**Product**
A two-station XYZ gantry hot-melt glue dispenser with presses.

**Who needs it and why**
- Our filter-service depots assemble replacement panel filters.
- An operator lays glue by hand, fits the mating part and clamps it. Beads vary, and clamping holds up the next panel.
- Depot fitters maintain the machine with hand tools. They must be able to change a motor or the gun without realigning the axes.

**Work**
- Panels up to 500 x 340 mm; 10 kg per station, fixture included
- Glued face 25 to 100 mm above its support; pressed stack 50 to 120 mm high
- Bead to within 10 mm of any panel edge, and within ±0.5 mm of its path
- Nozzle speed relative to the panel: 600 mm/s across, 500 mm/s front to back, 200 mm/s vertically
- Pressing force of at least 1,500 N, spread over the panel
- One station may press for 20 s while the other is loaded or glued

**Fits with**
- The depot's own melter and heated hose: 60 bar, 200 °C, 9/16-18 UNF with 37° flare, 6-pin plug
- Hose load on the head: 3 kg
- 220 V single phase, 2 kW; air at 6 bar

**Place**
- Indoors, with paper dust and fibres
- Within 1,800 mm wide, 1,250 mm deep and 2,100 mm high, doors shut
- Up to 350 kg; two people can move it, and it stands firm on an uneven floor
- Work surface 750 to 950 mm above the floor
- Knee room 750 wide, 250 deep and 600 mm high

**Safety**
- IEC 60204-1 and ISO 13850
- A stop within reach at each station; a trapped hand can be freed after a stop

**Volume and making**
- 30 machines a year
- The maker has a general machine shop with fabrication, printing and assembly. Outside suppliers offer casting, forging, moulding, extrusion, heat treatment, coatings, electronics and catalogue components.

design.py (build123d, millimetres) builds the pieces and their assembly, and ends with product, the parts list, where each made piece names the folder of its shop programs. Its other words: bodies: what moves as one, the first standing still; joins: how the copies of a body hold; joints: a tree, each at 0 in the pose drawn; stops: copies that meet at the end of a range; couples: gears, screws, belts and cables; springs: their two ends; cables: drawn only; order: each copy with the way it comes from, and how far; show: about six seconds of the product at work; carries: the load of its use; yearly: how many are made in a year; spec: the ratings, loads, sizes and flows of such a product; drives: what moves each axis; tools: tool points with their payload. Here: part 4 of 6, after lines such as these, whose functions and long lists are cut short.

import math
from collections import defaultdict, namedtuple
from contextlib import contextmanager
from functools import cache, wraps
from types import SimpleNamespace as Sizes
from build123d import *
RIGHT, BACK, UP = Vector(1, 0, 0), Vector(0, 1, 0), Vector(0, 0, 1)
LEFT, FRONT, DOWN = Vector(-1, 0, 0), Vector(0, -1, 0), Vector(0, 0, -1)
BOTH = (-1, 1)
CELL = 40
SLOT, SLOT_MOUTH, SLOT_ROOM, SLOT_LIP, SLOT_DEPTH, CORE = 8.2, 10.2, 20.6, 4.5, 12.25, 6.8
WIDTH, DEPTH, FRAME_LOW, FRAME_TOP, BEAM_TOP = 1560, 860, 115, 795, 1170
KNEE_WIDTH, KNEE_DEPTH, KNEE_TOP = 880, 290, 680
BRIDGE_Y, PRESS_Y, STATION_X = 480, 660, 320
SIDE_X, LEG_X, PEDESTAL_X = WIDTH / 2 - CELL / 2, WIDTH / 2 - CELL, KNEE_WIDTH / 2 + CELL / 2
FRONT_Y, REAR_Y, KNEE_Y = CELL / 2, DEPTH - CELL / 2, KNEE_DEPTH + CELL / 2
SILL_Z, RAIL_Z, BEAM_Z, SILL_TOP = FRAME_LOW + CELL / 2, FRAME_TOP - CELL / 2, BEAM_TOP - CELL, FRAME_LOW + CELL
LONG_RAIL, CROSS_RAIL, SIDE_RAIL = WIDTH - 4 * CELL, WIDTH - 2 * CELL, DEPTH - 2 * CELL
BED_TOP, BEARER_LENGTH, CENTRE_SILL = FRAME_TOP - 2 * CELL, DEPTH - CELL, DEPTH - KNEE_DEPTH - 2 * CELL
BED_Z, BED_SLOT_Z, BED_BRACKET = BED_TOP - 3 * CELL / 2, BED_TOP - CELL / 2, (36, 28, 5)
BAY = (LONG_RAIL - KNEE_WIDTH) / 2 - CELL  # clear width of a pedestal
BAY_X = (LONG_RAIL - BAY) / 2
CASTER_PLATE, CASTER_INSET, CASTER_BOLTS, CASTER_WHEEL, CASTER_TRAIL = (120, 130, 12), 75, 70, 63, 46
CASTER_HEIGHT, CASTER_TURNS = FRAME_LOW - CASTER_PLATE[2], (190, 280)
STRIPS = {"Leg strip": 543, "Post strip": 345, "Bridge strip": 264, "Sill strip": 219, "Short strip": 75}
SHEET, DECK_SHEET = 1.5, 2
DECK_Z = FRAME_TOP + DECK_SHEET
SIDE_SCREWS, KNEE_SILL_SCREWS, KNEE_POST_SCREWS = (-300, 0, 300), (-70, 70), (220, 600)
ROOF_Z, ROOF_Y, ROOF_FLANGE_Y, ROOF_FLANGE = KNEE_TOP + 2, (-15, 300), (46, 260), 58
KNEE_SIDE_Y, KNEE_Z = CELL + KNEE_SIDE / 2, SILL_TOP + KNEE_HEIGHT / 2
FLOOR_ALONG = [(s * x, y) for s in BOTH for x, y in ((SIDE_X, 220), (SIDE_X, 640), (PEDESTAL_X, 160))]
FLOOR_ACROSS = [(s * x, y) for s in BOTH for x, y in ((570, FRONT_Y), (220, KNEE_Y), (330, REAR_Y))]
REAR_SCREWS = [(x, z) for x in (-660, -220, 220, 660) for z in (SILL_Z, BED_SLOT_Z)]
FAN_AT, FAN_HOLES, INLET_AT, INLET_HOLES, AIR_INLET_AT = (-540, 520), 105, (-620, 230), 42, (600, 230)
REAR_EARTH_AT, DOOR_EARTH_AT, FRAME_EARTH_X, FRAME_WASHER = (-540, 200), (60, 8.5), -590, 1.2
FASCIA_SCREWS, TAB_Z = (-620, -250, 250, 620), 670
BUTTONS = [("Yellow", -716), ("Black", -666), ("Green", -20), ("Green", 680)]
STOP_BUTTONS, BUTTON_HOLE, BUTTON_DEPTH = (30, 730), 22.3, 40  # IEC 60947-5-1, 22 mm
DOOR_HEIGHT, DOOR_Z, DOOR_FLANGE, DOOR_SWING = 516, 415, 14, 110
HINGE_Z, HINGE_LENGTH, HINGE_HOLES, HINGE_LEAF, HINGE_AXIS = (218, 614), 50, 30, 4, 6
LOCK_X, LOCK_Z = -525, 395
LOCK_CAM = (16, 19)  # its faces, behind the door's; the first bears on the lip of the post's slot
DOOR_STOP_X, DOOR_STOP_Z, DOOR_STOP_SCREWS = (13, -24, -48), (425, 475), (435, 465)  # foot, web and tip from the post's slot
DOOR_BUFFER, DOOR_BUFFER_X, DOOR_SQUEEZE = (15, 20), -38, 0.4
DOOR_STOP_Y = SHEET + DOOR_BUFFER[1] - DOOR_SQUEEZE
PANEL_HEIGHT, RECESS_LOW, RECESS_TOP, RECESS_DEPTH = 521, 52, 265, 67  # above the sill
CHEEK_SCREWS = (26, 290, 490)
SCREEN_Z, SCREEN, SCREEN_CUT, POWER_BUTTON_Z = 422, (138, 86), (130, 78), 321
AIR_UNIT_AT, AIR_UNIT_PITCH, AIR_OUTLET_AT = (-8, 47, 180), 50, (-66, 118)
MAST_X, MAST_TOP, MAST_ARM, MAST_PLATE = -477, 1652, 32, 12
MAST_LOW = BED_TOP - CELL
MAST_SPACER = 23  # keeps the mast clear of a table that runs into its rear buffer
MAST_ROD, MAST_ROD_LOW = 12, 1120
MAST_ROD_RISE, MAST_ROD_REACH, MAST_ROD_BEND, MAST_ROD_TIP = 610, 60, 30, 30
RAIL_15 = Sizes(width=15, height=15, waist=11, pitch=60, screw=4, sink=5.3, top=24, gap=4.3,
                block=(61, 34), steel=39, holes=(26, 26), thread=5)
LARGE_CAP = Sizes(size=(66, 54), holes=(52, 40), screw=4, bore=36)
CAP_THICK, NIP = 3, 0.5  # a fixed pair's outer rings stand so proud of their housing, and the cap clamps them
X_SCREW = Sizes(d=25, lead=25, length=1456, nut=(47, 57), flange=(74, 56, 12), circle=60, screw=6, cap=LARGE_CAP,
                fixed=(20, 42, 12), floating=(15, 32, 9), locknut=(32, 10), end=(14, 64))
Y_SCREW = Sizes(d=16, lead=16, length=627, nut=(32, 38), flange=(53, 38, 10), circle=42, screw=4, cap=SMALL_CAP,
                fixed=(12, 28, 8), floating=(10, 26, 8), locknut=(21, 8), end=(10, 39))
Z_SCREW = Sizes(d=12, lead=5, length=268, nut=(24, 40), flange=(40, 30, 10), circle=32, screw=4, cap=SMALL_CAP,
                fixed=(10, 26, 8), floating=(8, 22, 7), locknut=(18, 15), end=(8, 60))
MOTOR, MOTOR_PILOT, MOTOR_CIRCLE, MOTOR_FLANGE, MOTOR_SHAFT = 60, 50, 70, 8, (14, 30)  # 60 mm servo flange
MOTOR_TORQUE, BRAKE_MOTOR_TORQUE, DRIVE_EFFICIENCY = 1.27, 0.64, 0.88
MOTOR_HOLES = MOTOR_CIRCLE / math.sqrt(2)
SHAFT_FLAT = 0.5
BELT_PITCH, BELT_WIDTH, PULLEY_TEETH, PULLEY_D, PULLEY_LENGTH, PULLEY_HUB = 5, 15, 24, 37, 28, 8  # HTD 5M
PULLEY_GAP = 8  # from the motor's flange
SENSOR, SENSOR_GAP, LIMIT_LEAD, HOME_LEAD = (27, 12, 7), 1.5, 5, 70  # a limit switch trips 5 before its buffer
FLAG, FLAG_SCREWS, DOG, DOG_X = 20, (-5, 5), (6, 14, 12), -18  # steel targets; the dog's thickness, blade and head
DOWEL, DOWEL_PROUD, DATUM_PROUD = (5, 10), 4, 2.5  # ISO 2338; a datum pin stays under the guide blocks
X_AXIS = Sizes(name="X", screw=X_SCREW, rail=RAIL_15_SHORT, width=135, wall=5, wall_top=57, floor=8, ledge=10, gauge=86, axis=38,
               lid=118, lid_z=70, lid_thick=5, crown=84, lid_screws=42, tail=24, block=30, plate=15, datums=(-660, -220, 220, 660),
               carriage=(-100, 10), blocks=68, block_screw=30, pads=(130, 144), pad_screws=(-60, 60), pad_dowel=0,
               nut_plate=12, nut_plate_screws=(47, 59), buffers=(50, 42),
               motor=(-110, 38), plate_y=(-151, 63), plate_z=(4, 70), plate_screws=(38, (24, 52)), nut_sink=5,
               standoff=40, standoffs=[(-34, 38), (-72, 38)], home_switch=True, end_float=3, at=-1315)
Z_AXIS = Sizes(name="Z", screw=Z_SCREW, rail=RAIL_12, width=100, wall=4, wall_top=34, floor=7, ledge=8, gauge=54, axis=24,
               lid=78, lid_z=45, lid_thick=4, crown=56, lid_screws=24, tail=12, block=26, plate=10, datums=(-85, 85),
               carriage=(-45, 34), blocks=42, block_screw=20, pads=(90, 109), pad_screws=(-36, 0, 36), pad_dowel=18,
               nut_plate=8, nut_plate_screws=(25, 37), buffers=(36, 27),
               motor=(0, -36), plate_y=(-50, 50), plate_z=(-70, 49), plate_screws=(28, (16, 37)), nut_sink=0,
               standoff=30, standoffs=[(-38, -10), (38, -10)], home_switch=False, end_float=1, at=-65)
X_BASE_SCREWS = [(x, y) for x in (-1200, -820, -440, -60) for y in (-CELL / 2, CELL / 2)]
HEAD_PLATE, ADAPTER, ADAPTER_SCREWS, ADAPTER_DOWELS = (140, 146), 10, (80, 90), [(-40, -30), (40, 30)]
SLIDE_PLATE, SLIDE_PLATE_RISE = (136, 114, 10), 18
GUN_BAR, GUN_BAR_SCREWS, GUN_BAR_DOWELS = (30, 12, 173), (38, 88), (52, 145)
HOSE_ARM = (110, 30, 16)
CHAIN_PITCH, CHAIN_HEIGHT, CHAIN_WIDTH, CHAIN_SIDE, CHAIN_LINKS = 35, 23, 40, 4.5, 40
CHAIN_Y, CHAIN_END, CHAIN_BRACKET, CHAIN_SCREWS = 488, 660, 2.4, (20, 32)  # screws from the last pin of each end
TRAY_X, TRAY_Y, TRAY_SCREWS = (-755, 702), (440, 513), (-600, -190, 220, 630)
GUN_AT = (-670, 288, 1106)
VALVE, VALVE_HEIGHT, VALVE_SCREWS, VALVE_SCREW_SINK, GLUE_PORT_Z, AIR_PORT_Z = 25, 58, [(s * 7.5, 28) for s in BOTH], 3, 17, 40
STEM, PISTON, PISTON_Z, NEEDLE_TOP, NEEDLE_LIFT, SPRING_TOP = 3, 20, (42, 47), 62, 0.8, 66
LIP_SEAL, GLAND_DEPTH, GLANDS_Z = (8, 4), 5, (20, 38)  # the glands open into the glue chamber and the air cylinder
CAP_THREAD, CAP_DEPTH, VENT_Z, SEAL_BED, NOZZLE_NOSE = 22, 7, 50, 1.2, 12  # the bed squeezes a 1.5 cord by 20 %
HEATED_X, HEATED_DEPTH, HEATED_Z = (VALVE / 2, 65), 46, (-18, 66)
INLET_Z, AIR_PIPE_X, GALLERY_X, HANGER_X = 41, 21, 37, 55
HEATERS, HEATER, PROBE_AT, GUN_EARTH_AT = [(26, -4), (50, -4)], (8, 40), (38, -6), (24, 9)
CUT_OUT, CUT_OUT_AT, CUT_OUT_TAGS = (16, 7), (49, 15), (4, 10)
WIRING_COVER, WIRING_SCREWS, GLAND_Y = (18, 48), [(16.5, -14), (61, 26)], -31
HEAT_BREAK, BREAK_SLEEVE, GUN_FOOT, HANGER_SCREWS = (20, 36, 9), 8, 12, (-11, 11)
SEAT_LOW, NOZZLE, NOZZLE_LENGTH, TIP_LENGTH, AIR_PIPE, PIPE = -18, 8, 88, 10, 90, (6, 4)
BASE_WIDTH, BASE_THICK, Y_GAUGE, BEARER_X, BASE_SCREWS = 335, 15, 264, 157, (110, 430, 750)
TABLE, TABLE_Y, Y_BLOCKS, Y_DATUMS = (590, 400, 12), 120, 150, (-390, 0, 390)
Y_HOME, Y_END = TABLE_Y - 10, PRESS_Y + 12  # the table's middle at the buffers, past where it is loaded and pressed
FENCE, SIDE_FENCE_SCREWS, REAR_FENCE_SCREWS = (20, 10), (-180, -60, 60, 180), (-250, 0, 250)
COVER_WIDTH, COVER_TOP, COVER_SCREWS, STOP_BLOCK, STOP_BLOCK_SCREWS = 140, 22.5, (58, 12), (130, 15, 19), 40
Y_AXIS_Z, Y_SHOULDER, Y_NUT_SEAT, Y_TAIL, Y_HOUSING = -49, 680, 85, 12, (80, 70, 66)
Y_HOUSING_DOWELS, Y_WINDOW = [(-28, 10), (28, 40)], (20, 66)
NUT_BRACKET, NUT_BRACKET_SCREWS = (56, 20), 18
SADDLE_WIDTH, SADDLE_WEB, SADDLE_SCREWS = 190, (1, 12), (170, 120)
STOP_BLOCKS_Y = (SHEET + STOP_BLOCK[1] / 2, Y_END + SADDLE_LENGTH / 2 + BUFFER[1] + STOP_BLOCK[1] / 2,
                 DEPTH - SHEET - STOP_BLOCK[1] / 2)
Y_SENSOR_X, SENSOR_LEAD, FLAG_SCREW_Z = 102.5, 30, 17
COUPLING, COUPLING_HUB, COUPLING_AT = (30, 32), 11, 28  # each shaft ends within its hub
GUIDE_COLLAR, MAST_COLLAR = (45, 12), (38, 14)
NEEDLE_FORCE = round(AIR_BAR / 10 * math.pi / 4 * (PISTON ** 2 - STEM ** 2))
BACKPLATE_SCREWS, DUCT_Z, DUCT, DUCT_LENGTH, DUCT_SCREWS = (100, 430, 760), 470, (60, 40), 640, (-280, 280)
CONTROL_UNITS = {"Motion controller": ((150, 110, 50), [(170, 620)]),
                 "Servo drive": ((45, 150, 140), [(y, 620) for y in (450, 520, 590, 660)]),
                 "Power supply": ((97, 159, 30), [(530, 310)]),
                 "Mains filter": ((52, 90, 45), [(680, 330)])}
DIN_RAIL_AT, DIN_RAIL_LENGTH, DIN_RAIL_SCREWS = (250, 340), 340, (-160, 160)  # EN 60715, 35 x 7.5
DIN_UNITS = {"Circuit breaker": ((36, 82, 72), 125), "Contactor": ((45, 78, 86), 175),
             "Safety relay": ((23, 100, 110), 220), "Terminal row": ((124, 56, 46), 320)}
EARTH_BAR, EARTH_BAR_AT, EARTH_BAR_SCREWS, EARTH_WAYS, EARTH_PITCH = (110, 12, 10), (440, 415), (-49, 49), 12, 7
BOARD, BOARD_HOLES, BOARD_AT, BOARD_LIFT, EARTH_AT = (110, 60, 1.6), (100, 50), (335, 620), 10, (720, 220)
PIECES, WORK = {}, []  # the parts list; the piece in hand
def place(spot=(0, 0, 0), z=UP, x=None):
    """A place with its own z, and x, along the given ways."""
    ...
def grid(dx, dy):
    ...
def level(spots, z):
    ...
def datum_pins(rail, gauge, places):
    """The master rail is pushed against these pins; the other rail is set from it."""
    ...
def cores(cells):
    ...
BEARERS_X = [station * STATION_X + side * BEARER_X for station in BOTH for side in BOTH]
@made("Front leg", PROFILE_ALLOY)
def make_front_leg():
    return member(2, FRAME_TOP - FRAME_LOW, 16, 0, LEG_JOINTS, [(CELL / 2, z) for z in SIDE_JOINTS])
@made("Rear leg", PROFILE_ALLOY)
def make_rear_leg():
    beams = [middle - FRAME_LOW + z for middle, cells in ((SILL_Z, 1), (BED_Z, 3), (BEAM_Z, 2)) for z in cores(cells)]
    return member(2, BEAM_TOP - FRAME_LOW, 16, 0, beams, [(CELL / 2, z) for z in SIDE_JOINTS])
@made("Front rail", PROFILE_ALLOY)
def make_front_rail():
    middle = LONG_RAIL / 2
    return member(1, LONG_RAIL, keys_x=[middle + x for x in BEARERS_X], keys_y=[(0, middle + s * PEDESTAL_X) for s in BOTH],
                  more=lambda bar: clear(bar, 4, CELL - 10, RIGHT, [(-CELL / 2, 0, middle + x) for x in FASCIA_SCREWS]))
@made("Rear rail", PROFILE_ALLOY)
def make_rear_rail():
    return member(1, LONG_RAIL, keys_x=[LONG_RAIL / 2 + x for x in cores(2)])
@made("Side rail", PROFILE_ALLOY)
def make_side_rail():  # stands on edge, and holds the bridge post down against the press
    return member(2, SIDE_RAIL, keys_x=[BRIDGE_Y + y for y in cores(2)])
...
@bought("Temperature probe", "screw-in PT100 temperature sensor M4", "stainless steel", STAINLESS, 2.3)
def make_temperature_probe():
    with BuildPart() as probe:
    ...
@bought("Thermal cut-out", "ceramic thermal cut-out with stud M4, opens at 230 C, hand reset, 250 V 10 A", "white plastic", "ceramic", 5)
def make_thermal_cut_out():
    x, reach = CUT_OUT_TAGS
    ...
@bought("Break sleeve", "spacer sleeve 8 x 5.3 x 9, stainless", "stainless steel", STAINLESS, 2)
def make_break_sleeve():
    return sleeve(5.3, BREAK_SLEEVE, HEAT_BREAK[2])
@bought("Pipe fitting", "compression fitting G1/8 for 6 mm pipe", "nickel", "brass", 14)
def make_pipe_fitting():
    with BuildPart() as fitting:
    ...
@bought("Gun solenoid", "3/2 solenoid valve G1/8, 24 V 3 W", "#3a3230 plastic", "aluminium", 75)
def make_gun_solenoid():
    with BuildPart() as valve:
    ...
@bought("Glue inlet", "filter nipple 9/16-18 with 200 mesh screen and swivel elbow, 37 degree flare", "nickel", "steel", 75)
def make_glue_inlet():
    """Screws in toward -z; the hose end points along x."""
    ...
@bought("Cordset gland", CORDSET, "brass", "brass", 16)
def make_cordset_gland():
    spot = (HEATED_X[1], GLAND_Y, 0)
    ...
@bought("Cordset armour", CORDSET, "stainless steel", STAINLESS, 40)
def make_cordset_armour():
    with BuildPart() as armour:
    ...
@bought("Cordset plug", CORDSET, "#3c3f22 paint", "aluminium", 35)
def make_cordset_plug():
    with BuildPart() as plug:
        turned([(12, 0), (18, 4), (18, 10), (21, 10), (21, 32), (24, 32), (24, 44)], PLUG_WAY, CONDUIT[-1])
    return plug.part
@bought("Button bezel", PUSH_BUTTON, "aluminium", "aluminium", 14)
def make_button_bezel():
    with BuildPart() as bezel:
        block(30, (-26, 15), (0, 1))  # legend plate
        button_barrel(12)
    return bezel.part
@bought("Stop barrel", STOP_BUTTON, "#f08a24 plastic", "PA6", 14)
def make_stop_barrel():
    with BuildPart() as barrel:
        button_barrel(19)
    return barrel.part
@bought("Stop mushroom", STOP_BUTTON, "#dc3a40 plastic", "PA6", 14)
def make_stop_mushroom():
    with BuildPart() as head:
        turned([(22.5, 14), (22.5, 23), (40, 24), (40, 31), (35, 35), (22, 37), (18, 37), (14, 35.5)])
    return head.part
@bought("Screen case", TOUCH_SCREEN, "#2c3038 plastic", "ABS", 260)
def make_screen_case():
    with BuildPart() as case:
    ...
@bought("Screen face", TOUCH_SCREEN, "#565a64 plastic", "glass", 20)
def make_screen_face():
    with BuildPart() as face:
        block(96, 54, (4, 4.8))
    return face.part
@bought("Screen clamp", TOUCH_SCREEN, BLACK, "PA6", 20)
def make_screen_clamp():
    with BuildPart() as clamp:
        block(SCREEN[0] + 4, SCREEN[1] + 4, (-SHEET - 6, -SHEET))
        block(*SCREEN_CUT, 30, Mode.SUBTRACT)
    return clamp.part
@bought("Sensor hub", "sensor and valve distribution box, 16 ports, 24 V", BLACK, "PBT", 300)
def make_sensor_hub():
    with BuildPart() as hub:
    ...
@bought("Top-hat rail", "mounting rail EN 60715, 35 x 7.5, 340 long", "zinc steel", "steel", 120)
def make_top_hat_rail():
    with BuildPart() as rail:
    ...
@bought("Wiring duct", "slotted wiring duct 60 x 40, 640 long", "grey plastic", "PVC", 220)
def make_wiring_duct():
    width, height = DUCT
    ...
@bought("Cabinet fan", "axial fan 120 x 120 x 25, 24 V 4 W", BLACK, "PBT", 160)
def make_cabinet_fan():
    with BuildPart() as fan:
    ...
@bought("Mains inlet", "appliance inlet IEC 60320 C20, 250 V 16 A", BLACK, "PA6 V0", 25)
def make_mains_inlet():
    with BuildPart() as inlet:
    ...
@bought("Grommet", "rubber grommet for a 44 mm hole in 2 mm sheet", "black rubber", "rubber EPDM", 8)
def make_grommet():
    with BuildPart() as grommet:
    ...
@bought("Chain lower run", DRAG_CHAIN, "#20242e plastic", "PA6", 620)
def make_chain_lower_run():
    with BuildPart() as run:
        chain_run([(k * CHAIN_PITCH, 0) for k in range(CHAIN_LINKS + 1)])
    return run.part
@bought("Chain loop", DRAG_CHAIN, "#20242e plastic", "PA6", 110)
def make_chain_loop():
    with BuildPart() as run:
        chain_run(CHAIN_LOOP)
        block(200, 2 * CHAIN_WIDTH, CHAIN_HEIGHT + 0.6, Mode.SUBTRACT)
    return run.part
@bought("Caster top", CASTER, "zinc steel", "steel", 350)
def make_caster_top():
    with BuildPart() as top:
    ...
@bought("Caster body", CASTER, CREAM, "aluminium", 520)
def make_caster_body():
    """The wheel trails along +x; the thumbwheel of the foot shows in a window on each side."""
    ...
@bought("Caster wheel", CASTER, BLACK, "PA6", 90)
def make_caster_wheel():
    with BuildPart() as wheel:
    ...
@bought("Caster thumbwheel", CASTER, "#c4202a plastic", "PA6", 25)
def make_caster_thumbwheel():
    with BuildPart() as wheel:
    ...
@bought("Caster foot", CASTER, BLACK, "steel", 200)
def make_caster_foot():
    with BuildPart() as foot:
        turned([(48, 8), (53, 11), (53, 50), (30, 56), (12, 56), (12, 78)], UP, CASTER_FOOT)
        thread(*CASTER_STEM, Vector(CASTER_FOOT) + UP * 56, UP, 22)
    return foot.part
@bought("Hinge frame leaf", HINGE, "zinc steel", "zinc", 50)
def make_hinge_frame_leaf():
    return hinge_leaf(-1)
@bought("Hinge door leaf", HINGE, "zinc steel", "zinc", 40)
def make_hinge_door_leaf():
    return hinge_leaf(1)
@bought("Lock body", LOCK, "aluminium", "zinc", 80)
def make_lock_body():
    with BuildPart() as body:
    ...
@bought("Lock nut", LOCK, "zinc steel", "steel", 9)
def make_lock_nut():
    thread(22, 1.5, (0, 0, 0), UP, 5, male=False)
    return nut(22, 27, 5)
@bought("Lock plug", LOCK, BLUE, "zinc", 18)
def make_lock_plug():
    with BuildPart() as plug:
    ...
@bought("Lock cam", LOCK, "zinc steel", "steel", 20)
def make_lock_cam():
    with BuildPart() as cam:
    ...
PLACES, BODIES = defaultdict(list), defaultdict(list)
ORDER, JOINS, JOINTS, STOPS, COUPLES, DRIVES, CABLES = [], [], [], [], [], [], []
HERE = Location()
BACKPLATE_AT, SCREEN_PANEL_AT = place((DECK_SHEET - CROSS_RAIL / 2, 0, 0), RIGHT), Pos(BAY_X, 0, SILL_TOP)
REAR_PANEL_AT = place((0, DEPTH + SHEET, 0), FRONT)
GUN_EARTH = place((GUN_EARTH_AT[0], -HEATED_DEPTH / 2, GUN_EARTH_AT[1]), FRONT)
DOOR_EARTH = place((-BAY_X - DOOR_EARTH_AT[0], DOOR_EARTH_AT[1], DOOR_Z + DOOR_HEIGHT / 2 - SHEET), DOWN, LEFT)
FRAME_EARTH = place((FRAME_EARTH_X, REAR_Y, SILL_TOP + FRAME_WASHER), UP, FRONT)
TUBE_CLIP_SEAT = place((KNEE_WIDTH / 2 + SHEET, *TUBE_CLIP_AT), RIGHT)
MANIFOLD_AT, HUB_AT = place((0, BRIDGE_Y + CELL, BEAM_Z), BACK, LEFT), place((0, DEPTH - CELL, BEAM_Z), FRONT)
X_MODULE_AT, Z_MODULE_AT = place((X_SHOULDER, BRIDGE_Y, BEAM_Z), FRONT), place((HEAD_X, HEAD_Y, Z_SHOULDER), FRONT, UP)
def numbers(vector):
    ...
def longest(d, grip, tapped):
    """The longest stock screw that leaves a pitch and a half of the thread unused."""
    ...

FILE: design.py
class Bench:
    """Fits copies in one frame of reference: each gets its place, its body and its step in the order of assembly.

    A piece's moves lead from its place out of the machine; it is fitted along them backwards.
    Set screws, and all screws of the axes and presses, go in with medium threadlocker.
    """

    def __init__(self, origin=HERE, body="frame", steps=ORDER):
        self.origin, self.body, self.steps = origin, body, steps

    def on(self, origin=HERE, body=None):
        return Bench(self.origin * origin, body or self.body, self.steps)

    def point(self, spot=(0, 0, 0)):
        return Plane(self.origin).from_local_coords(Vector(spot))

    def way(self, along):
        return self.point(along) - self.point()

    def copy(self, name, at=HERE):
        PLACES[name].append(self.origin * at)
        BODIES[self.body].append(f"{name}-{len(PLACES[name])}")
        return BODIES[self.body][-1]

    def step(self, copies, *moves, **how):
        if len(moves) == 1:
            how.update({"from": numbers(self.way(moves[0]).normalized()), "travel": round(moves[0].length, 1)})
        elif moves:
            how["path"] = [numbers(self.way(move)) for move in moves]
        self.steps.append({"put": copies, **how})
        return copies

    def put(self, name, at=HERE, *moves, **how):
        return self.step([self.copy(name, at)], *moves, **how)[0]

    def each(self, name, spots, out, travel=20, x=None, then=()):
        """Copies that stand on a face and come straight onto it."""
        return self.step([self.copy(name, place(spot, out, x)) for spot in spots], out * travel, *then)

    def unit(self, names, at, *moves):
        """The parts of one bought unit; a part on another body is given as (name, body)."""
        parts = [name if isinstance(name, tuple) else (name, None) for name in names]
        return self.step([self.on(body=body).copy(name, at) for name, body in parts], *moves)

    def screws(self, kind, d, length, spots, out, *then):
        name = f"{kind} screw M{d}x{length}"
        PIECES[name] = {"bought": f"{STANDARDS[kind]} M{d}x{length}", "finish": "zinc steel"}
        return self.each(name, spots, out, length + 0.5, then=then)

    def dowels(self, into, spots, out, proud=DOWEL_PROUD):
        join("press", self.each("Dowel", [Vector(spot) + out * (proud - DOWEL[1]) for spot in spots], out, DOWEL[1]), into)

    def hammer_nuts(self, d, spots, out, slot):
        """Dropped into a slot at these spots of the profile's face, and given a quarter turn."""
        for spot in spots:
            turn = {"at": numbers(self.point(spot)), "axis": numbers(self.way(out)), "angle": 90}
            self.put(f"Hammer nut M{d}", place(Vector(spot) - out * SLOT_LIP, out, slot), out * 12, turn=turn)

    @contextmanager
    def on_slots(self, rows, grip=SHEET, screw=("Button", 5, 10), then=()):
        """Hammer nuts before what is fitted, screws after it; a row is (spots, outward, along the slot)."""
        for row in rows:
            self.hammer_nuts(screw[1], *row)
        yield
        for spots, out, _ in rows:
            self.screws(*screw, [Vector(spot) + out * grip for spot in spots], out, *then)

    @contextmanager
    def aside(self, name, *moves, at=HERE):
        """A group that is built first, in a frame of its own, and fitted as one."""
        group = Bench(self.origin * at, self.body, [])
        yield group
        self.steps.append({"group": name, "steps": group.steps})
        self.step([f"@{name}"], *moves)

    def joint(self, name, kind, spot, along, **more):
        """The body of that name moves on this bench's body."""
        JOINTS.append({"name": name, "type": kind, "on": self.body, "moves": name, "at": numbers(self.point(spot)),
                       "axis": numbers(self.way(along)), **more})


def join(how, copies, to):
    JOINS.extend([copy, to, how] for copy in copies)


def fit_member(bench, name, at, length, *moves, bores=(0,), ends=BOTH):
    """A profile with a screw in these cores at each end; the heads slide into the slots of its neighbours."""
    with bench.aside(f"{name.lower()} {len(PLACES[name]) + 1}", *moves, at=at) as bar:
        copy = bar.put(name)
        for end in ends:
            bar.screws("Button", 8, 20, [(x, 0, length / 2 + end * (length / 2 + SLOT_LIP)) for x in bores], UP * end)
    return copy


def fit_bed(bench):
    for x in BEARERS_X:
        fit_member(bench, "Deck bearer", place((x, CELL, FRAME_TOP - CELL), BACK, UP), BEARER_LENGTH, RIGHT * (WIDTH / 2 - x),
                   bores=[CELL / 2], ends=[-1])
    fit_member(bench, "Bed beam", place((-LONG_RAIL / 2, REAR_Y, BED_Z), RIGHT, UP), LONG_RAIL, DOWN * 20, bores=cores(3))
    for x, s in zip(BEARERS_X, BOTH * 2):
        corner = bench.on(place((x + s * CELL / 2, REAR_Y, BED_TOP), UP, RIGHT * s))
        with corner.on_slots([([(CELL / 2, 0, 0)], UP, RIGHT), ([(0, 0, CELL / 2)], RIGHT, BACK)], BED_BRACKET[2], ("Cap", 6, 16)):
            corner.put("Bed bracket", HERE, (UP + RIGHT) * 20)


def fit_frame(bench):
    height, left = FRAME_TOP - FRAME_LOW, -LONG_RAIL / 2
    fit_member(bench, "Front rail", place((left, FRONT_Y, RAIL_Z), RIGHT), LONG_RAIL)
    fit_bed(bench)
    for s in BOTH:
        fit_member(bench, "Pedestal post", Pos(s * PEDESTAL_X, FRONT_Y, FRAME_LOW), height - CELL, RIGHT * s * 300, ends=[1])
    with bench.aside("sills", DOWN * 60) as sills:
        fit_member(sills, "Knee sill", place((-CROSS_RAIL / 2, KNEE_Y, SILL_Z), RIGHT), CROSS_RAIL)
        fit_member(sills, "Centre sill", place((0, KNEE_DEPTH + CELL, SILL_Z), BACK), CENTRE_SILL, RIGHT * DEPTH, bores=cores(2))
        fit_member(sills, "Rear rail", place((left, REAR_Y, SILL_Z), RIGHT), LONG_RAIL, RIGHT * WIDTH)
        for s in BOTH:
            fit_member(sills, "Inner sill", place((s * PEDESTAL_X, CELL, SILL_Z), BACK), KNEE_DEPTH - CELL, RIGHT * s * 340)
            fit_member(sills, "Side sill", place((s * SIDE_X, CELL, SILL_Z), BACK), SIDE_RAIL, BACK * 320)
    for s in BOTH:
        hand = RIGHT * s
        fit_member(bench, "Front sill", place((s * BAY_X - BAY / 2, FRONT_Y, SILL_Z), RIGHT), BAY, DOWN * 60)
        bench.put("Front leg", place((s * LEG_X, FRONT_Y, FRAME_LOW), UP, hand), UP * (height + 20))
        bench.put("Rear leg", place((s * LEG_X, REAR_Y, FRAME_LOW), UP, hand), UP * (height + 20))
        with bench.aside(f"bridge side {s}", UP * 490) as side:
            fit_member(side, "Side rail", place((s * SIDE_X, CELL, FRAME_TOP - CELL), BACK, UP), SIDE_RAIL, bores=cores(2))
            fit_member(side, "Bridge post", place((s * SIDE_X, BRIDGE_Y + CELL, FRAME_TOP), UP, BACK), BEAM_TOP - FRAME_TOP,
                       BACK * 380, bores=cores(2), ends=[-1])


def fit_beams(bench):
    fit_member(bench, "Bridge beam", place((-CROSS_RAIL / 2, BRIDGE_Y + CELL / 2, BEAM_Z), RIGHT, UP), CROSS_RAIL, UP * 100,
               bores=cores(2))
    fit_member(bench, "Press beam", place((-LONG_RAIL / 2, REAR_Y, BEAM_Z), RIGHT, UP), LONG_RAIL, UP * 100, bores=cores(2))
    for n, s in enumerate(BOTH, 1):
        for post, spot, way in (("Rear leg", (s * LEG_X, REAR_Y), RIGHT), ("Bridge post", (s * SIDE_X, BRIDGE_Y + CELL), BACK)):
            join("press", bench.each("End cap", [(*spot, BEAM_TOP)], UP, x=way), f"{post}-{n}")
    for name, at, holes, grip in (("Valve manifold", MANIFOLD_AT, MANIFOLD_SCREWS, 22), ("Sensor hub", HUB_AT, HUB_SCREWS, 4)):
        with bench.on(at).on_slots([(level(holes, 0), UP, RIGHT)], grip, ("Cap", 5, grip + 8), then=[UP * 60]):
            bench.on(at).put(name, HERE, UP * 20)


def fit_casters(bench):
    for s, trail in zip(BOTH, CASTER_TURNS):
        for y, hand in ((0, 1), (DEPTH, -1)):
            corner = bench.on(place((s * (WIDTH - CASTER_PLATE[0]) / 2, y, 0), UP, RIGHT * hand))
            corner.put("Caster plate", Pos(0, 0, FRAME_LOW), DOWN * 20)
            corner.screws("Cap", 8, 16, [(x, CELL / 2, CASTER_HEIGHT + 8.2) for x in (0, s * hand * CELL)], DOWN)
            caster, name = corner.on(Pos(0, CASTER_INSET)), f"caster {len(PLACES['Caster plate'])}"
            fork = caster.on(Rot(0, 0, trail), name)
            parts = [caster.copy("Caster top"), *[fork.copy(f"Caster {part}") for part in ("body", "thumbwheel", "foot")]]
            caster.step([*parts, fork.on(body=f"{name} wheel").copy("Caster wheel")], DOWN * 20)
            for spot in level(grid(CASTER_BOLTS, CASTER_BOLTS), CASTER_HEIGHT - 5):
                caster.screws("Hexagon", 8, 16, [spot], DOWN)
            caster.joint(name, "hinge", (0, 0, CASTER_HEIGHT), UP)
            fork.joint(f"{name} wheel", "hinge", (CASTER_TRAIL, 0, CASTER_WHEEL / 2), BACK)


def fit_strips(bench):
    def strip(name, profile, start, out, along=UP):
        join("snap", [bench.put(f"{name} strip", place(start, along, along.cross(out)), out * 50)], profile)

    low, high = FRAME_LOW + 2, DECK_Z + 0.5
    for n, s in enumerate(BOTH, 1):
        outer, inner = s * SIDE_X, s * (SIDE_X - CELL)
        strip("Leg", f"Front leg-{n}", (outer, 0, low), FRONT)
        strip("Leg" if s > 0 else "Short", f"Front leg-{n}", (inner, 0, low), FRONT)
        strip("Leg", f"Front leg-{n}", (s * WIDTH / 2, FRONT_Y, low), RIGHT * s)
        strip("Leg", f"Rear leg-{n}", (s * WIDTH / 2, REAR_Y, low), RIGHT * s)
        strip("Leg", f"Pedestal post-{n}", (s * PEDESTAL_X, 0, low), FRONT)
        strip("Sill", f"Front sill-{n}", (s * BAY_X - STRIPS["Sill strip"] / 2, 0, SILL_Z), FRONT, RIGHT)
        strip("Bridge", f"Bridge post-{n}", (outer, BRIDGE_Y, high), FRONT)
        strip("Bridge", f"Rear leg-{n}", (s * LONG_RAIL / 2, REAR_Y, high), LEFT * s)
        for x in (outer, inner):
            strip("Post", f"Rear leg-{n}", (x, DEPTH - CELL, high), FRONT)
        for y in cores(2):
            strip("Bridge", f"Bridge post-{n}", (s * CROSS_RAIL / 2, BRIDGE_Y + CELL + y, high), LEFT * s)
            strip("Post", f"Bridge post-{n}", (s * WIDTH / 2, BRIDGE_Y + CELL + y, high), RIGHT * s)
    strip("Post", "Front leg-1", (CELL - SIDE_X, 0, HINGE_Z[0] + HINGE_LENGTH / 2), FRONT)


def fit_knee_panel(bench, name, at, screws, *moves):
    """Comes in at the open side of the cabinet; its flanges go round both knee sides."""
    with bench.aside(name.lower(), *moves, RIGHT * LONG_RAIL) as group:
        panel = group.put(name, at)
        for s in BOTH:
            join("press", group.each("Clinch nut M4", [(s * (KNEE_WIDTH / 2 + 2 * SHEET), y, z) for y, z in screws], RIGHT * s), panel)
    for s in BOTH:
        bench.screws("Button", 4, 8, [(s * KNEE_WIDTH / 2, y, z) for y, z in screws], LEFT * s)


def fit_panels(bench):
    with bench.on_slots([(level(FLOOR_ALONG, FRAME_LOW), DOWN, BACK), (level(FLOOR_ACROSS, FRAME_LOW), DOWN, RIGHT)]):
        bench.put("Floor panel", Pos(0, 0, FRAME_LOW - SHEET), DOWN * 20)
    with bench.on_slots([([(-PEDESTAL_X, CELL, z) for z in DOOR_STOP_SCREWS], BACK, UP)], 2 * SHEET, ("Button", 5, 12)):
        for s, name in zip(BOTH, ("Left knee side", "Knee side")):
            sill = [(s * PEDESTAL_X, KNEE_SIDE_Y + y, SILL_TOP) for y in KNEE_SILL_SCREWS]
            with bench.on_slots([(sill, UP, BACK), ([(s * PEDESTAL_X, CELL, z) for z in KNEE_POST_SCREWS], BACK, UP)]):
                bench.put(name, place((s * KNEE_WIDTH / 2, KNEE_SIDE_Y, KNEE_Z), RIGHT * s), LEFT * s * 60, FRONT * 320)
        with bench.aside("door stop", BACK * 40, at=Pos(-PEDESTAL_X, 0)) as stop:
            pad = Vector(DOOR_BUFFER_X, DOOR_STOP_Y, sum(DOOR_STOP_Z) / 2)
            stop.put("Door stop")
            stop.each("Door buffer", [pad], FRONT)
            stop.each("Nut M4", [pad + BACK * SHEET], BACK, 30)
    fit_knee_panel(bench, "Knee roof", Pos(0, sum(ROOF_FLANGE_Y) / 2, ROOF_Z), ROOF_HOLES, BACK * 320)
    with bench.on_slots([([(x, KNEE_Y, SILL_TOP) for x in SIDE_SCREWS], UP, RIGHT)]):
        fit_knee_panel(bench, "Knee back", place((0, KNEE_DEPTH, KNEE_Z), BACK, LEFT), KNEE_BACK_HOLES, BACK * 60, UP * 5)
    clip = bench.on(TUBE_CLIP_SEAT)
    clip.screws("Button", 4, 10, [(0, 0, -SHEET)], DOWN)
    clip.put("Tube clip", HERE, UP * 20)
    clip.put("Nut M4", Pos(0, 0, 2), UP * 20)


def fit_side_panels(bench):
    for s in BOTH:
        side = bench.on(place((s * WIDTH / 2, DEPTH / 2, 0), RIGHT * s, BACK * s))
        with side.on_slots([([(x, z, 0) for x in SIDE_SCREWS for z in (SILL_Z, RAIL_Z)], UP, RIGHT)]):
            side.put("Side panel", HERE, UP * 20)


def fit_bulkhead(bench, at):
    face = bench.on(at)
    face.put("Bulkhead elbow", HERE, UP * 20)
    face.each("Bulkhead nut", [(0, 0, -SHEET)], DOWN)


def fit_earth_stud(bench, thick):
    """On bare metal: screw, toothed washer and nut, then lug, lock washer and a second nut."""
    bench.screws("Cap", 4, 12, [(0, 0, -thick)], DOWN)
    for name, z in (("Toothed washer", 0), ("Nut M4", TOOTHED_WASHER), ("Earth lug", LUG_SEAT), ("Spring lock washer", LUG_SEAT + 0.8),
                    ("Nut M4", LUG_SEAT + 1.7)):
        bench.put(name, Pos(0, 0, z), UP * 20)


def fit_rear_panel(bench):
    with bench.on_slots([([(FRAME_EARTH_X, REAR_Y, SILL_TOP)], UP, RIGHT)], 2 * FRAME_WASHER + 0.8, ("Cap", 5, 12)):
        for name, z in (("Contact washer", -FRAME_WASHER), ("Frame earth lug", 0), ("Frame lock washer", 0.8)):
            bench.put(name, FRAME_EARTH * Pos(0, 0, z), UP * 20)
    with bench.on_slots([([(x, DEPTH, z) for x, z in REAR_SCREWS], BACK, RIGHT)]):
        with bench.aside("rear panel", BACK * 100, at=REAR_PANEL_AT) as panel:
            panel.put("Rear panel")
            fan, holes = panel.on(Pos(*FAN_AT)), grid(FAN_HOLES, FAN_HOLES)
            fan.put("Cabinet fan", Pos(0, 0, SHEET), UP * 20)
            fan.screws("Cap", 4, 35, level(holes, 0), DOWN)
            fan.each("Nut M4", level(holes, SHEET + 25), UP)
            inlet, holes = panel.on(Pos(*INLET_AT)), [(s * INLET_HOLES / 2, 0) for s in BOTH]
            inlet.put("Mains inlet", place(z=DOWN), DOWN * 30)
            inlet.screws("Button", 3, 10, level(holes, -3), DOWN)
            inlet.each("Nut M3", level(holes, SHEET), UP)
            fit_bulkhead(panel, place(AIR_INLET_AT, DOWN))
            fit_earth_stud(panel.on(Pos(*REAR_EARTH_AT, SHEET)), SHEET)


def fit_backplate(bench):
    spots = [(-CROSS_RAIL / 2, y, z) for y in BACKPLATE_SCREWS for z in (SILL_Z, RAIL_Z)]
    with (bench.on_slots([(spots, RIGHT, BACK)], DECK_SHEET, then=[RIGHT * 160]),
          bench.aside("controls", RIGHT * 10, UP * 1100, at=BACKPLATE_AT) as plate):
        sheet = plate.put("Backplate")
        join("press", plate.each("Clinch nut M4", level(BACKPLATE_NUTS, -DECK_SHEET), DOWN), sheet)
        for name, (_, spots) in CONTROL_UNITS.items():
            plate.each(name, spots, UP)
            plate.screws("Button", 4, 8, level(ears(name), 2), UP)
        plate.put("Wiring duct", Pos(DEPTH / 2, DUCT_Z), UP * 20)
        plate.screws("Button", 4, 8, level(DUCT_HOLES, 2), UP)
        rail = plate.put("Top-hat rail", Pos(*DIN_RAIL_AT), UP * 20)
        plate.screws("Button", 4, 8, level(DIN_HOLES, 1), UP)
        join("snap", [plate.put(name, Pos(x, DIN_RAIL_AT[1]), UP * 20) for name, (_, x) in DIN_UNITS.items()], rail)
        plate.put("Earth bar", Pos(*EARTH_BAR_AT), UP * 20)
        plate.screws("Cap", 4, 16, level(EARTH_BAR_HOLES, EARTH_BAR[2]), UP)
        plate.each("Board post", BOARD_POSTS, UP)
        plate.each("Nut M3", level(BOARD_POSTS, -DECK_SHEET), DOWN)
        plate.put("Valve board", Pos(*BOARD_AT, BOARD_LIFT), UP * 20)
        plate.screws("Button", 3, 6, level(BOARD_POSTS, BOARD_LIFT + BOARD[2]), UP)
        fit_earth_stud(plate.on(Pos(*EARTH_AT)), DECK_SHEET)


def fit_button(bench, colour, at):
    face = bench.on(at)
    collar, *cap = face.unit(["Button bezel", f"{colour} button"] if colour else ["Stop barrel", "Stop mushroom"], HERE, UP * 20)
    join("press", cap, collar)
    face.put("Button contacts" if colour else "Stop contacts", HERE, DOWN * 14)


def fit_console(bench):
    with bench.on_slots([([(x, 0, TAB_Z) for x in TAB_SCREWS], FRONT, UP)]):
        with bench.aside("console", FRONT * 100, at=Pos(0, 0, DECK_Z)) as console:
            fascia = console.put("Fascia")
            join("press", console.each("Clinch nut M4", [(x, -SHEET, RAIL_Z - DECK_Z) for x in FASCIA_SCREWS], FRONT, 10), fascia)
            apron = console.put("Apron", HERE, DOWN * 20)
            ends = [console.put("Console end", place((s * (WIDTH - SHEET) / 2 - SHEET / 2, 0, 0), RIGHT), RIGHT * s * 20) for s in BOTH]
            join("weld", [apron, *ends], fascia)
            join("weld", ends, apron)
            for colour, x in [*BUTTONS, *[(None, x) for x in STOP_BUTTONS]]:
                fit_button(console, colour, place(button_seat(x), SLOPE))
    bench.screws("Cap", 4, 35, [(x, CELL - SLOT_DEPTH, RAIL_Z) for x in FASCIA_SCREWS], BACK, BACK * 20)


def fit_screen_panel(bench):
    rows = [([(BAY_X + s * BAY / 2, FRONT_Y, SILL_TOP + z) for z in CHEEK_SCREWS], LEFT * s, UP) for s in BOTH]
    with bench.on_slots(rows, then=[BACK * 120, RIGHT * 320]), bench.aside("screen panel", FRONT * 100, at=SCREEN_PANEL_AT) as panel:
        face = panel.put("Screen panel")
        cheeks = [panel.put("Panel cheek", place((s * (BAY - SHEET) / 2 - SHEET / 2, 0, 0), RIGHT), RIGHT * s * 20) for s in BOTH]
        join("weld", cheeks, face)
        screen = panel.on(place((0, 0, SCREEN_Z), FRONT))
        case, *glass = screen.unit(["Screen case", "Screen face"], HERE, UP * 40)
        join("glue", glass, case)
        join("press", [screen.put("Screen clamp", HERE, DOWN * 80)], case)
        fit_button(panel, "Red", place((0, 0, POWER_BUTTON_Z), FRONT))
        fit_bulkhead(panel, place((AIR_OUTLET_AT[0], RECESS_DEPTH, AIR_OUTLET_AT[1]), FRONT))
        x, _, z = AIR_UNIT_AT
        panel.unit(["Air unit body", "Air unit knobs", "Air unit bowls", "Air unit trim", "Gauge dial"], Pos(AIR_UNIT_AT), FRONT * 100)
        panel.screws("Button", 4, 10, [(x + dx, RECESS_DEPTH + SHEET, z) for dx in (0, AIR_UNIT_PITCH)], BACK)
    for s, cheek in zip(BOTH, cheeks):
        at = SCREEN_PANEL_AT * place((s * (BAY / 2 - SHEET), *AIR_UNIT_AT[1:]), LEFT * s)
        join("press", [bench.put("Tube grommet", at, LEFT * s * 6, FRONT * 80)], cheek)


def fit_door(bench):
    pin, lock = Vector(-LONG_RAIL / 2, -HINGE_AXIS, 0), place((LOCK_X, 0, LOCK_Z), FRONT)
    fixed, swung = ([Vector(pin.X + s * CELL / 2, 0, z) for z in HINGE_SCREWS] for s in BOTH)
    with bench.on_slots([(fixed, FRONT, UP)], HINGE_LEAF, ("Countersunk", 5, 12)), bench.on(body="door").aside("door", FRONT * 100) as door:
        sheet = door.put("Door", place((-BAY_X, 0, DOOR_Z), BACK, LEFT))
        join("press", door.each("Clinch nut M5", [spot + BACK * SHEET for spot in swung], BACK), sheet)
        fit_earth_stud(door.on(DOOR_EARTH), SHEET)
        for z in HINGE_Z:
            door.unit([("Hinge frame leaf", "frame"), "Hinge door leaf"], Pos(pin + UP * z), FRONT * 20)
        door.screws("Countersunk", 5, 10, [spot + FRONT * HINGE_LEAF for spot in swung], FRONT)
        door.unit(["Lock body", ("Lock plug", "latch")], lock, FRONT * 30)
        door.on(lock).each("Lock nut", [(0, 0, -SHEET)], DOWN)
    latch = bench.on(lock, "latch")
    latch.put("Lock cam", HERE, DOWN * 3.5, LEFT * 15, DOWN * 40)
    latch.screws("Button", 5, 8, [(0, 0, -LOCK_CAM[1])], DOWN)
    bench.joint("door", "hinge", pin + UP * DOOR_Z, DOWN, range=[0, DOOR_SWING], after={"latch": 90}, holds_by="hand")
    STOPS.append({"joint": "door", "at": 0, "between": [sheet, "Door buffer-1"]})
    # The lock's own detent holds the cam at both ends of its quarter turn.
    door.on(lock).joint("latch", "hinge", (0, 0, 0), DOWN, range=[0, 90], holds_by=["Lock plug-1", "Lock body-1"])


def fit_mast(bench):
    foot = Vector(MAST_X, DEPTH + MAST_SPACER + CELL / 2, 0)
    spots = [(MAST_X, DEPTH, z) for z in MAST_SCREWS]
    with bench.on_slots([(spots, BACK, RIGHT)], MAST_SPACER + CELL - SLOT_DEPTH, ("Cap", 6, 60)):
        bench.each("Mast spacer", spots, BACK)
        bench.put("Mast", Pos(foot + UP * MAST_LOW), BACK * 20)
    with bench.aside("mast top", UP * 60, at=Pos(foot + UP * MAST_TOP)) as top:
        plate = top.put("Mast plate")
        join("press", [top.put("Mast bush", Pos(-MAST_ARM, 0), UP * 60)], plate)
    bench.screws("Cap", 8, 20, [foot + UP * (MAST_TOP + MAST_PLATE - 8.2)], UP)
    axis, seat_z = foot + LEFT * MAST_ARM, MAST_TOP + MAST_BUSH[-1][1]
    with bench.on(body="hose swivel").aside("hose swivel", UP * MAST_ROD_RISE, at=Pos(axis)) as swivel:
        swivel.put("Mast rod", Pos(0, 0, MAST_ROD_LOW))
        swivel.put("Mast collar", Pos(0, 0, seat_z), DOWN * MAST_ROD_RISE)
        swivel.screws("Set", 6, 10, [(0, -MAST_ROD / 2 - 10, seat_z + MAST_COLLAR[1] / 2)], FRONT, FRONT * 5)
    bench.joint("hose swivel", "hinge", axis + UP * MAST_TOP, UP, lifts_off=True, holds_by="hand")


def fit_ball_screw(bench, axis, screw, slide, nut_at, bracket, drop=0, roll=HERE):
    """Into a housing that is there, along x: the bearing pair and its cap, the screw with its nut and bracket, the locknut."""
    spin, width, cap = f"{slide} screw", screw.fixed[2], screw.cap
    for x in (width, 0):
        bench.unit([f"{axis} thrust bearing outer", (f"{axis} thrust bearing inner", spin)], place((x, 0, 0), RIGHT), LEFT * 30)
    bench.put("Large bearing cap" if cap is LARGE_CAP else "Small bearing cap", place((-CAP_THICK, 0, 0), RIGHT), LEFT * 30)
    bench.screws("Cap", cap.screw, 10, [(-CAP_THICK, y, z) for y, z in grid(*cap.holes)], LEFT)
    with bench.on(body=slide).aside(spin, LEFT * 100) as shaft:
        pair = shaft.step([shaft.on(body=spin).copy(f"{axis} ball screw", roll), shaft.copy(f"{axis} ball nut", Pos(nut_at, 0))])
        shaft.put(bracket, Pos(nut_at, 0, -drop), RIGHT * (100 - nut_at))
        flange = screw.flange[2]
        shaft.screws("Cap", screw.screw, longest(screw.screw, flange, 10), [(nut_at - flange, y, z) for y, z in nut_holes(screw)], LEFT)
        _, inner = shaft.unit([(f"{axis} tail bearing outer", bench.body), (f"{axis} tail bearing inner", spin)],
                              place((-screw.length, 0, 0), LEFT), LEFT * 20)
        join("press", [inner], pair[0])
    bench.on(body=spin).put(f"{axis} locknut", place((2 * width, 0, 0), RIGHT), RIGHT * 70)
    bench.joint(spin, "hinge", (0, 0, 0), RIGHT)
    COUPLES.append({"follows": spin, "drive": slide, "ratio": -360 / screw.lead, "between": pair, "unit": True})


def fit_guides(bench, axis, rail, length, gauge, blocks, base, datums):
    """Two rails along x about the origin; the blocks run on from the near end."""
    bench.dowels(base, datum_pins(rail, gauge, datums), UP, DATUM_PROUD)
    bench.each(f"{axis} rail", [(0, s * gauge / 2) for s in BOTH], UP)
    grip = rail.height - rail.sink
    spots = [(x, s * gauge / 2, grip) for s in BOTH for x in rail_holes(rail, length)]
    bench.screws("Cap", rail.screw, longest(rail.screw, grip, 8), spots, UP)
    slide, middle, apart = blocks
    for x in (middle + apart / 2, middle - apart / 2):
        pair = [bench.on(body=slide).copy(f"{axis} guide block", Pos(x, s * gauge / 2)) for s in BOTH]
        bench.step(pair, LEFT * (x + length / 2 + rail.block[0]))


def fit_pulley(bench, name, bore, x):
    wheel = bench.put(name, place((x, 0, 0), RIGHT, FRONT), RIGHT * 40)
    bench.screws("Set", 5, 6, [(x + PULLEY_HUB / 2, SHAFT_FLAT - bore / 2 - 6, 0)], FRONT)
    return wheel


def fit_module(bench, m, motor, rating):
    """All that a linear module has on its base."""
    axis, (length, middle), face = m.name, module_rail(m), m.block + m.plate
    slide, nut_at = bench.on(Pos(m.at, 0), axis), m.at + m.carriage[0] - m.nut_plate
    buffers = [(s * m.buffers[0], m.buffers[1]) for s in BOTH]
    bench.joint(axis, "slide", (m.at, 0, m.axis), RIGHT, range=module_travel(m))
    blocks = axis, m.at + sum(m.carriage) / 2 - middle, m.blocks
    fit_guides(bench.on(Pos(middle, 0, m.ledge)), axis, m.rail, length, m.gauge, blocks, f"{axis} base-1", m.datums)
    with bench.aside(f"{axis} drive", UP * 100) as drive:
        drive.dowels(drive.put(f"{axis} bearing block"), level(foot_dowels(m), m.ledge), DOWN)
        shaft = drive.on(Pos(0, 0, m.axis))
        fit_ball_screw(shaft, axis, m.screw, axis, nut_at, f"{axis} nut plate", m.axis)
        driven = fit_pulley(shaft.on(body=f"{axis} screw"), f"{axis} screw pulley", m.screw.end[0], m.block + PULLEY_GAP)
        far = drive.each("Buffer", [(NIP, y, z) for y, z in buffers], LEFT, 10)
    for spot in level(foot_holes(m), 0):
        bench.screws("Cap", 5, longest(5, m.ledge, 12), [spot], DOWN)
    with slide.aside(f"{axis} slide", UP * 60) as top:
        carriage = top.put(f"{axis} carriage")
        top.dowels(carriage, level(pad_holes(m, [m.pad_dowel]), pad_top(m)), UP)
    slide.screws("Cap", m.rail.screw, m.block_screw, level(carriage_holes(m), block_screw_seat(m)), UP)
    y, z = m.nut_plate_screws
    slide.screws("Cap", m.screw.screw, m.nut_plate + 8, [(nut_at - m.at, s * y, z) for s in BOTH], LEFT)
    with bench.aside(f"{axis} tail", LEFT * 60, at=Pos(-m.screw.length, 0)) as tail:
        tail.put(f"{axis} tail cap")
        near = tail.each("Buffer", [(0, y, z) for y, z in buffers], RIGHT)
    bench.screws("Button", 4, longest(4, m.tail, 10), [(-m.screw.length - m.tail, y, z) for y, z in tail_holes(m)], LEFT)
    bench.put(f"{axis} motor plate", Pos(m.block, 0), RIGHT * 60)
    bench.screws("Cap", 5, longest(5, m.plate - 5.5, 12), [(face - 5.5, y, z) for y, z in plate_holes(m)], RIGHT)
    flange = bench.on(Pos(m.block, *m.motor))
    with flange.aside(f"{axis} motor", LEFT * 45) as servo:
        parts = servo.unit([f"{motor} stator", (f"{motor} rotor", f"{axis} rotor")], HERE)
        driving = fit_pulley(servo.on(body=f"{axis} rotor"), "Pulley", MOTOR_SHAFT[0], PULLEY_GAP)
    nut_seat = m.plate - m.nut_sink
    for y, z in grid(MOTOR_HOLES, MOTOR_HOLES):
        flange.screws("Cap", 5, MOTOR_FLANGE + nut_seat + 7, [(-MOTOR_FLANGE, y, z)], LEFT)
    flange.each("Nut M5", [(nut_seat, y, z) for y, z in grid(MOTOR_HOLES, MOTOR_HOLES)], RIGHT, 10, belt_way(m))
    flange.joint(f"{axis} rotor", "hinge", (0, 0, 0), RIGHT)
    # With the motor slid in, the belt is hung over its pulley and pushed onto the rimless one
    loop = bench.put(f"{axis} belt", place((m.block + PULLEY_GAP + PULLEY_MIDDLE, 0, m.axis), RIGHT, belt_way(m)), in_place="wound")
    bench.each(f"{axis} cover post", [(face, y, z) for y, z in m.standoffs], RIGHT)
    end = face + m.standoff + SHEET
    bench.put(f"{axis} belt cover", place((end, sum(m.plate_y) / 2, sum(m.plate_z) / 2), LEFT, FRONT), RIGHT * 60)
    bench.screws("Button", 4, 8, [(end, y, z) for y, z in m.standoffs], RIGHT)
    bench.each("Proximity switch", sensor_seats(m), BACK)
    bench.screws("Cap", 3, 8, [Vector(spot) + BACK * (SENSOR[2] - 3) for spot in sensor_seats(m)], BACK)
    slide.put("Switch dog", Pos(dog_seat(m)), BACK * 20)
    slide.screws("Button", 3, 12, [dog_seat(m) + Vector(x, DOG[0]) for x in FLAG_SCREWS], BACK)
    bench.put(f"{axis} lid", Pos(0, 0, m.lid_z), UP * 20)
    bench.screws("Countersunk", 3, 10, [(x, s * m.lid_screws / 2, m.lid_z + m.lid_thick) for x in lid_ends(m) for s in BOTH], UP)
    for at, between in zip(module_travel(m), ([f"{axis} nut plate-1", near[0]], [carriage, far[0]])):
        STOPS.append({"joint": axis, "at": at, "between": between})
    COUPLES.append({"follows": f"{axis} rotor", "drive": f"{axis} screw", "between": [driving, driven], "belt": loop})
    DRIVES.append({"joint": axis, "by": parts, **rating})


def thrust(torque, screw):
    """Newtons at the nut from a motor of so many N m: rated."""
    newtons = round(2 * math.pi * torque * DRIVE_EFFICIENCY / (screw.lead / 1000), -1)
    return {"rated": newtons, "peak": 3 * newtons}


def fit_gantry(bench):
    beam = bench.on(X_MODULE_AT)
    with beam.on_slots([(level(X_BASE_SCREWS, 0), UP, RIGHT)], X_AXIS.floor, ("Countersunk", 6, 18)):
        beam.put("X base", HERE, UP * 20)
    fit_module(beam, X_AXIS, "Servo", {**thrust(MOTOR_TORQUE, X_SCREW), "speed": 600})
    pads = beam.on(Pos(X_AXIS.at, 0, pad_top(X_AXIS)), "X")
    with bench.on(body="X").aside("Z module", FRONT * 100) as column:
        column.put("Z base", Z_MODULE_AT)
        with column.aside("head plate", BACK * 20, at=pads.origin) as plate:
            plate.dowels(plate.put("Head plate"), level(ADAPTER_DOWELS, ADAPTER), UP)
        column.on(pads.origin).screws("Cap", 5, 12, level(grid(*ADAPTER_SCREWS), 5.5), DOWN)
        fit_module(column.on(Z_MODULE_AT), Z_AXIS, "Brake servo", {**thrust(BRAKE_MOTOR_TORQUE, Z_SCREW), "speed": 200, "brake": True})
        column.put("Chain hanger", Pos(HANGER_AT), BACK * 20)
        column.screws("Button", 4, 10, [HANGER_AT + Vector(x, SHEET) for x in HANGER_HOLES], BACK)
    pads.screws("Cap", 5, 12, level(pad_holes(X_AXIS), ADAPTER - 5.5), UP)
    slide = bench.on(Z_MODULE_AT * Pos(Z_AXIS.at, 0, pad_top(Z_AXIS)), "Z")
    with slide.aside("slide plate", UP * 20) as plate:
        plate.dowels(plate.put("Slide plate"), [(BAR_ON_SLIDE + z, 0, SLIDE_PLATE[2]) for z in GUN_BAR_DOWELS], UP)
    slide.screws("Cap", 5, 12, level(pad_holes(Z_AXIS), SLIDE_PLATE[2] - 5.5), UP)


def fit_chain(bench):
    bench.put("Chain tray", Pos(0, TRAY_Y[0], TRAY_Z), UP * 10)
    bench.screws("Button", 4, 6, [(x, TRAY_Y[0] + TRAY_EDGE, TRAY_Z + SHEET) for x in TRAY_SCREWS], UP)
    bench.unit(["Chain lower run", ("Chain loop", "X")], Pos(CHAIN_START, CHAIN_Y, CHAIN_Z), UP * 20, BACK * 60)
    for body, pin in (("frame", Vector(CHAIN_END, CHAIN_Y, CHAIN_Z)), ("X", CHAIN_TOP)):
        end = bench.on(Pos(pin + DOWN * (CHAIN_HEIGHT / 2)), body)
        end.screws("Button", 4, 10, [(x, 0, CHAIN_BRACKET) for x in CHAIN_SCREWS], UP)
        end.each("Nut M4", [(x, 0, -SHEET) for x in CHAIN_SCREWS], DOWN, 10)

def fit_valve(gun):
    with gun.aside("valve", LEFT * 20) as valve:
        body = valve.put("Valve body")
        for z, out in zip(GLANDS_Z, (DOWN, UP)):
            join("press", valve.each("Stem seal", [UP * z - out * GLAND_DEPTH], out, 30), body)
        valve.put("Seat seal", Pos(0, 0, SEAL_BED / 2), DOWN * 20)
        seat_copy = valve.put("Valve seat", HERE, DOWN * 30)
        with valve.on(body="needle").aside("needle", UP * VALVE_HEIGHT) as needle:
            stem = needle.put("Valve needle")
            needle.put("Piston seal", Pos(0, 0, PISTON_GROOVE[1]), UP * 20)
        valve.put("Valve spring", Pos(0, 0, PISTON_Z[1]), UP * 30)
        valve.put("Valve cap", Pos(0, 0, VALVE_HEIGHT), UP * 30)
        stop, = valve.screws("Set", 5, 16, [(0, 0, NEEDLE_TOP + NEEDLE_LIFT + 16)], UP)  # sets the needle's lift
        valve.each("Nut M5", [(0, 0, VALVE_HEIGHT + VALVE_CAP[-1][1])], UP)
        valve.put("Nozzle", Pos(0, 0, SEAT_LOW), DOWN * 20)
        valve.put("Nozzle tip", Pos(0, 0, SEAT_LOW - NOZZLE_LENGTH), DOWN * 20)
    gun.screws("Cap", 4, 30, [(VALVE_SCREW_SINK - VALVE / 2, y, z) for y, z in VALVE_SCREWS], LEFT)
    gun.joint("needle", "slide", (0, 0, PISTON_Z[0]), UP, range=[0, NEEDLE_LIFT])
    DRIVES.append({"joint": "needle", "by": [body, stem], "rated": NEEDLE_FORCE, "peak": NEEDLE_FORCE, "speed": 100})
    STOPS.extend({"joint": "needle", "at": at, "between": [stem, copy]} for at, copy in ((0, seat_copy), (NEEDLE_LIFT, stop)))


def fit_gun(bench):
    (left, right), (low, top), front = HEATED_X, HEATED_Z, -HEATED_DEPTH / 2
    head = bench.on(Pos(GUN_AT), "Z")
    with head.aside("gun", FRONT * 100) as gun:
        gun.put("Heated block")
        gun.screws("Set", 6, 6, [(GALLERY_X, 0, low)], DOWN)  # plugs the gallery, set in thread sealant for 230 C
        gun.each("Cartridge heater", [(x, front + HEATER[1], z) for x, z in HEATERS], FRONT, 50)
        gun.screws("Set", 4, 10, [(x, 0, low + 0.02) for x, _ in HEATERS], DOWN)
        gun.each("Temperature probe", [(PROBE_AT[0], front, PROBE_AT[1])], FRONT)
        gun.each("Thermal cut-out", [(CUT_OUT_AT[0], front, CUT_OUT_AT[1])], FRONT)
        earth = gun.on(GUN_EARTH)
        earth.put("Gun earth lug", HERE, UP * 20)
        earth.put("Spring lock washer", Pos(0, 0, 0.8), UP * 20)
        earth.screws("Cap", 4, 10, [(0, 0, 1.7)], UP)
        gun.put("Wiring cover", Pos(0, front), FRONT * 20)
        gun.screws("Cap", 3, 20, [(x, front - WIRING_COVER[0] + 3.5, z) for x, z in WIRING_SCREWS], FRONT)
        gun.each("Port seal", [(left + SEAL_BED / 2, 0, z) for z in (GLUE_PORT_Z, AIR_PORT_Z)], LEFT)
        fit_valve(gun)
        gun.each("Inlet seal", [(right - SEAL_BED / 2, 0, INLET_Z)], RIGHT)
        gun.put("Glue inlet", place((right, 0, INLET_Z), RIGHT, DOWN), RIGHT * 30)
        air = gun.on(Pos(AIR_PIPE_X, 0, top))
        lower = air.put("Pipe fitting", HERE, UP * 20)
        pipe = air.put("Air pipe", Pos(0, 0, 6), UP * 20)
        join("crimp", [lower, air.put("Pipe fitting", place((0, 0, AIR_PIPE + 12), DOWN), UP * 20)], pipe)  # cutting rings
        air.put("Gun solenoid", Pos(0, 0, AIR_PIPE + 12), UP * 20)
        gun.put("Heat break", Pos(HANGER_X, 0, top), UP * 20)
        gun.each("Break sleeve", [(HANGER_X, y, top) for y in HANGER_SCREWS], UP)
        with gun.aside("gun bar", UP * 20, at=Pos(HANGER_X, BAR_Y, BAR_LOW)) as bar:
            bar.put("Gun bar")
            bar.put("Gun foot", Pos(0, -BAR_Y, -GUN_FOOT), DOWN * 20)
            bar.screws("Cap", 4, 20, [(s * 5, 0, -GUN_FOOT) for s in BOTH], DOWN)
        gun.screws("Cap", 5, 25, [(HANGER_X, y, BAR_LOW - 5.5) for y in HANGER_SCREWS], UP)
    bar = head.on(Pos(HANGER_X, BAR_Y, BAR_LOW))
    bar.screws("Cap", 6, 16, [(0, 5.5 - GUN_BAR[1] / 2, z) for z in GUN_BAR_SCREWS], FRONT)
    bar.put("Hose arm", Pos(0, 0, GUN_BAR[2]), UP * 20)
    bar.screws("Cap", 5, 20, [(s * 8, 0, GUN_BAR[2] + HOSE_ARM[2] - 5.5) for s in BOTH], UP)
    head.unit(["Cordset gland", "Cordset armour", "Cordset plug"], HERE, RIGHT * 10, FRONT * 40)


def fit_coupling_screw(bench, x, shaft):
    bench.screws("Set", 5, 8, [(COUPLING_AT + x, 0, SHAFT_FLAT - shaft / 2 - 8)], DOWN)


def fit_shuttle(bench, name):
    table, spin = bench.on(Pos(0, TABLE_Y), name), f"{name} screw"
    ends, shoulder = (Y_HOME - TABLE_Y, Y_END - TABLE_Y), place((0, Y_SHOULDER, Y_AXIS_Z), UP, BACK)
    bench.joint(name, "slide", (0, TABLE_Y, RAIL_15.height), BACK, range=ends)
    with bench.aside(f"shuttle {name}", UP * 400) as base:
        plate = base.put("Shuttle base")
        join("press", base.each("Lead grommet", [(Y_SENSOR_X, y + SENSOR_LEAD) for y in Y_SENSORS], UP, 30), plate)
        blocks = name, TABLE_Y - DEPTH / 2, Y_BLOCKS
        fit_guides(base.on(place((0, DEPTH / 2, 0), UP, BACK)), "Y", RAIL_15, DEPTH, Y_GAUGE, blocks, plate, Y_DATUMS)
        with base.aside(f"{name} drive", DOWN * 40, at=shoulder) as drive:
            drive.dowels(drive.put("Y motor housing"), [(y, -x, Y_DROP) for x, y in Y_HOUSING_DOWELS], UP)
            fit_ball_screw(drive, "Y", Y_SCREW, name, Y_NUT_SEAT - Y_SHOULDER, "Y nut bracket", roll=place(z=FRONT))
            drive.on(body=spin).put("Coupling", place((COUPLING_AT, 0, 0), RIGHT, DOWN), RIGHT * 60)
            fit_coupling_screw(drive.on(body=spin), COUPLING_SCREWS[0], Y_SCREW.end[0])
            drive.put("Y tail block", Pos(-Y_SCREW.length, 0), LEFT * 20)
        base.screws("Cap", 5, 20, level(Y_DRIVE_HOLES, -5.5), UP)
        moving = base.on(Pos(0, TABLE_Y), name)
        saddle = moving.put("Saddle", HERE, UP * 30)
        moving.screws("Cap", 5, 16, [(s * NUT_BRACKET_SCREWS, BRACKET_Y, SADDLE_WEB[1] - 5.5) for s in BOTH], UP)
        for y, hand, at in zip(STOP_BLOCKS_Y, (RIGHT, LEFT, LEFT), (*ends, None)):
            with base.aside(f"{name} stop at {y}", UP * 30, at=place((0, y, 0), UP, hand)) as stop:
                stop.put("Stop block")
                if at is not None:
                    buffer = stop.each("Buffer", [(0, STOP_BLOCK[1] / 2, STOP_BLOCK[2] / 2)], BACK)
                    STOPS.append({"joint": name, "at": at, "between": [saddle, *buffer]})
        base.screws("Cap", 5, 25, level(STOP_BLOCK_HOLES, STOP_BLOCK[2] - 5.5), UP)
        base.each("Proximity switch", [(Y_SENSOR_X, y) for y in Y_SENSORS], UP, x=BACK)
        base.screws("Cap", 3, 10, [(Y_SENSOR_X, y, SENSOR[2] - 3) for y in Y_SENSORS], UP)
        moving.put("Switch flag", Pos(SADDLE_WIDTH / 2, 0), UP * 20)
        moving.screws("Button", 3, 8, [(SADDLE_WIDTH / 2 + SHEET, y, FLAG_SCREW_Z) for y in FLAG_SCREWS], RIGHT)
        base.put("Cover strip", place((0, DEPTH / 2, COVER_TOP), DOWN), UP * 30)
        for y, out in ((0, FRONT), (DEPTH, BACK)):
            base.screws("Button", 3, 8, [(s * COVER_SCREWS[0], y, COVER_SCREWS[1]) for s in BOTH], out)
    bench.screws("Cap", 6, 20, level(BASE_HOLES, -6.5), UP)
    flange = bench.on(shoulder * Pos(Y_HOUSING[0], 0))  # the motor goes in and comes out at the back, over the bed beam
    motor = flange.step([flange.copy("Servo stator", place(x=LEFT)), flange.on(body=spin).copy("Servo rotor", place(z=BACK, x=LEFT))], RIGHT * 140)
    flange.screws("Cap", 5, 16, [(MOTOR_FLANGE, y, z) for y, z in grid(MOTOR_HOLES, MOTOR_HOLES)], RIGHT, RIGHT * 90)
    fit_coupling_screw(bench.on(shoulder, spin), COUPLING_SCREWS[1], MOTOR_SHAFT[0])
    top = RAIL_15.top + TABLE[2]
    table.put("Table", Pos(0, 0, RAIL_15.top), UP * 20)
    table.screws("Cap", 4, 12, level(block_holes(RAIL_15, Y_GAUGE, Y_BLOCKS), top - 4.4), UP)
    table.screws("Cap", 5, 16, level(grid(*SADDLE_SCREWS), top - 5.5), UP)
    table.put("Side fence", place((SIDE_FENCE_X, 0, top), UP, BACK), UP * 20)
    table.put("Rear fence", Pos(*REAR_FENCE_AT, top), UP * 20)
    table.screws("Cap", 5, 16, level(FENCE_HOLES, top + FENCE[1] - 5.5), UP)
    DRIVES.append({"joint": name, "by": motor, **thrust(MOTOR_TORQUE, Y_SCREW), "speed": 500})
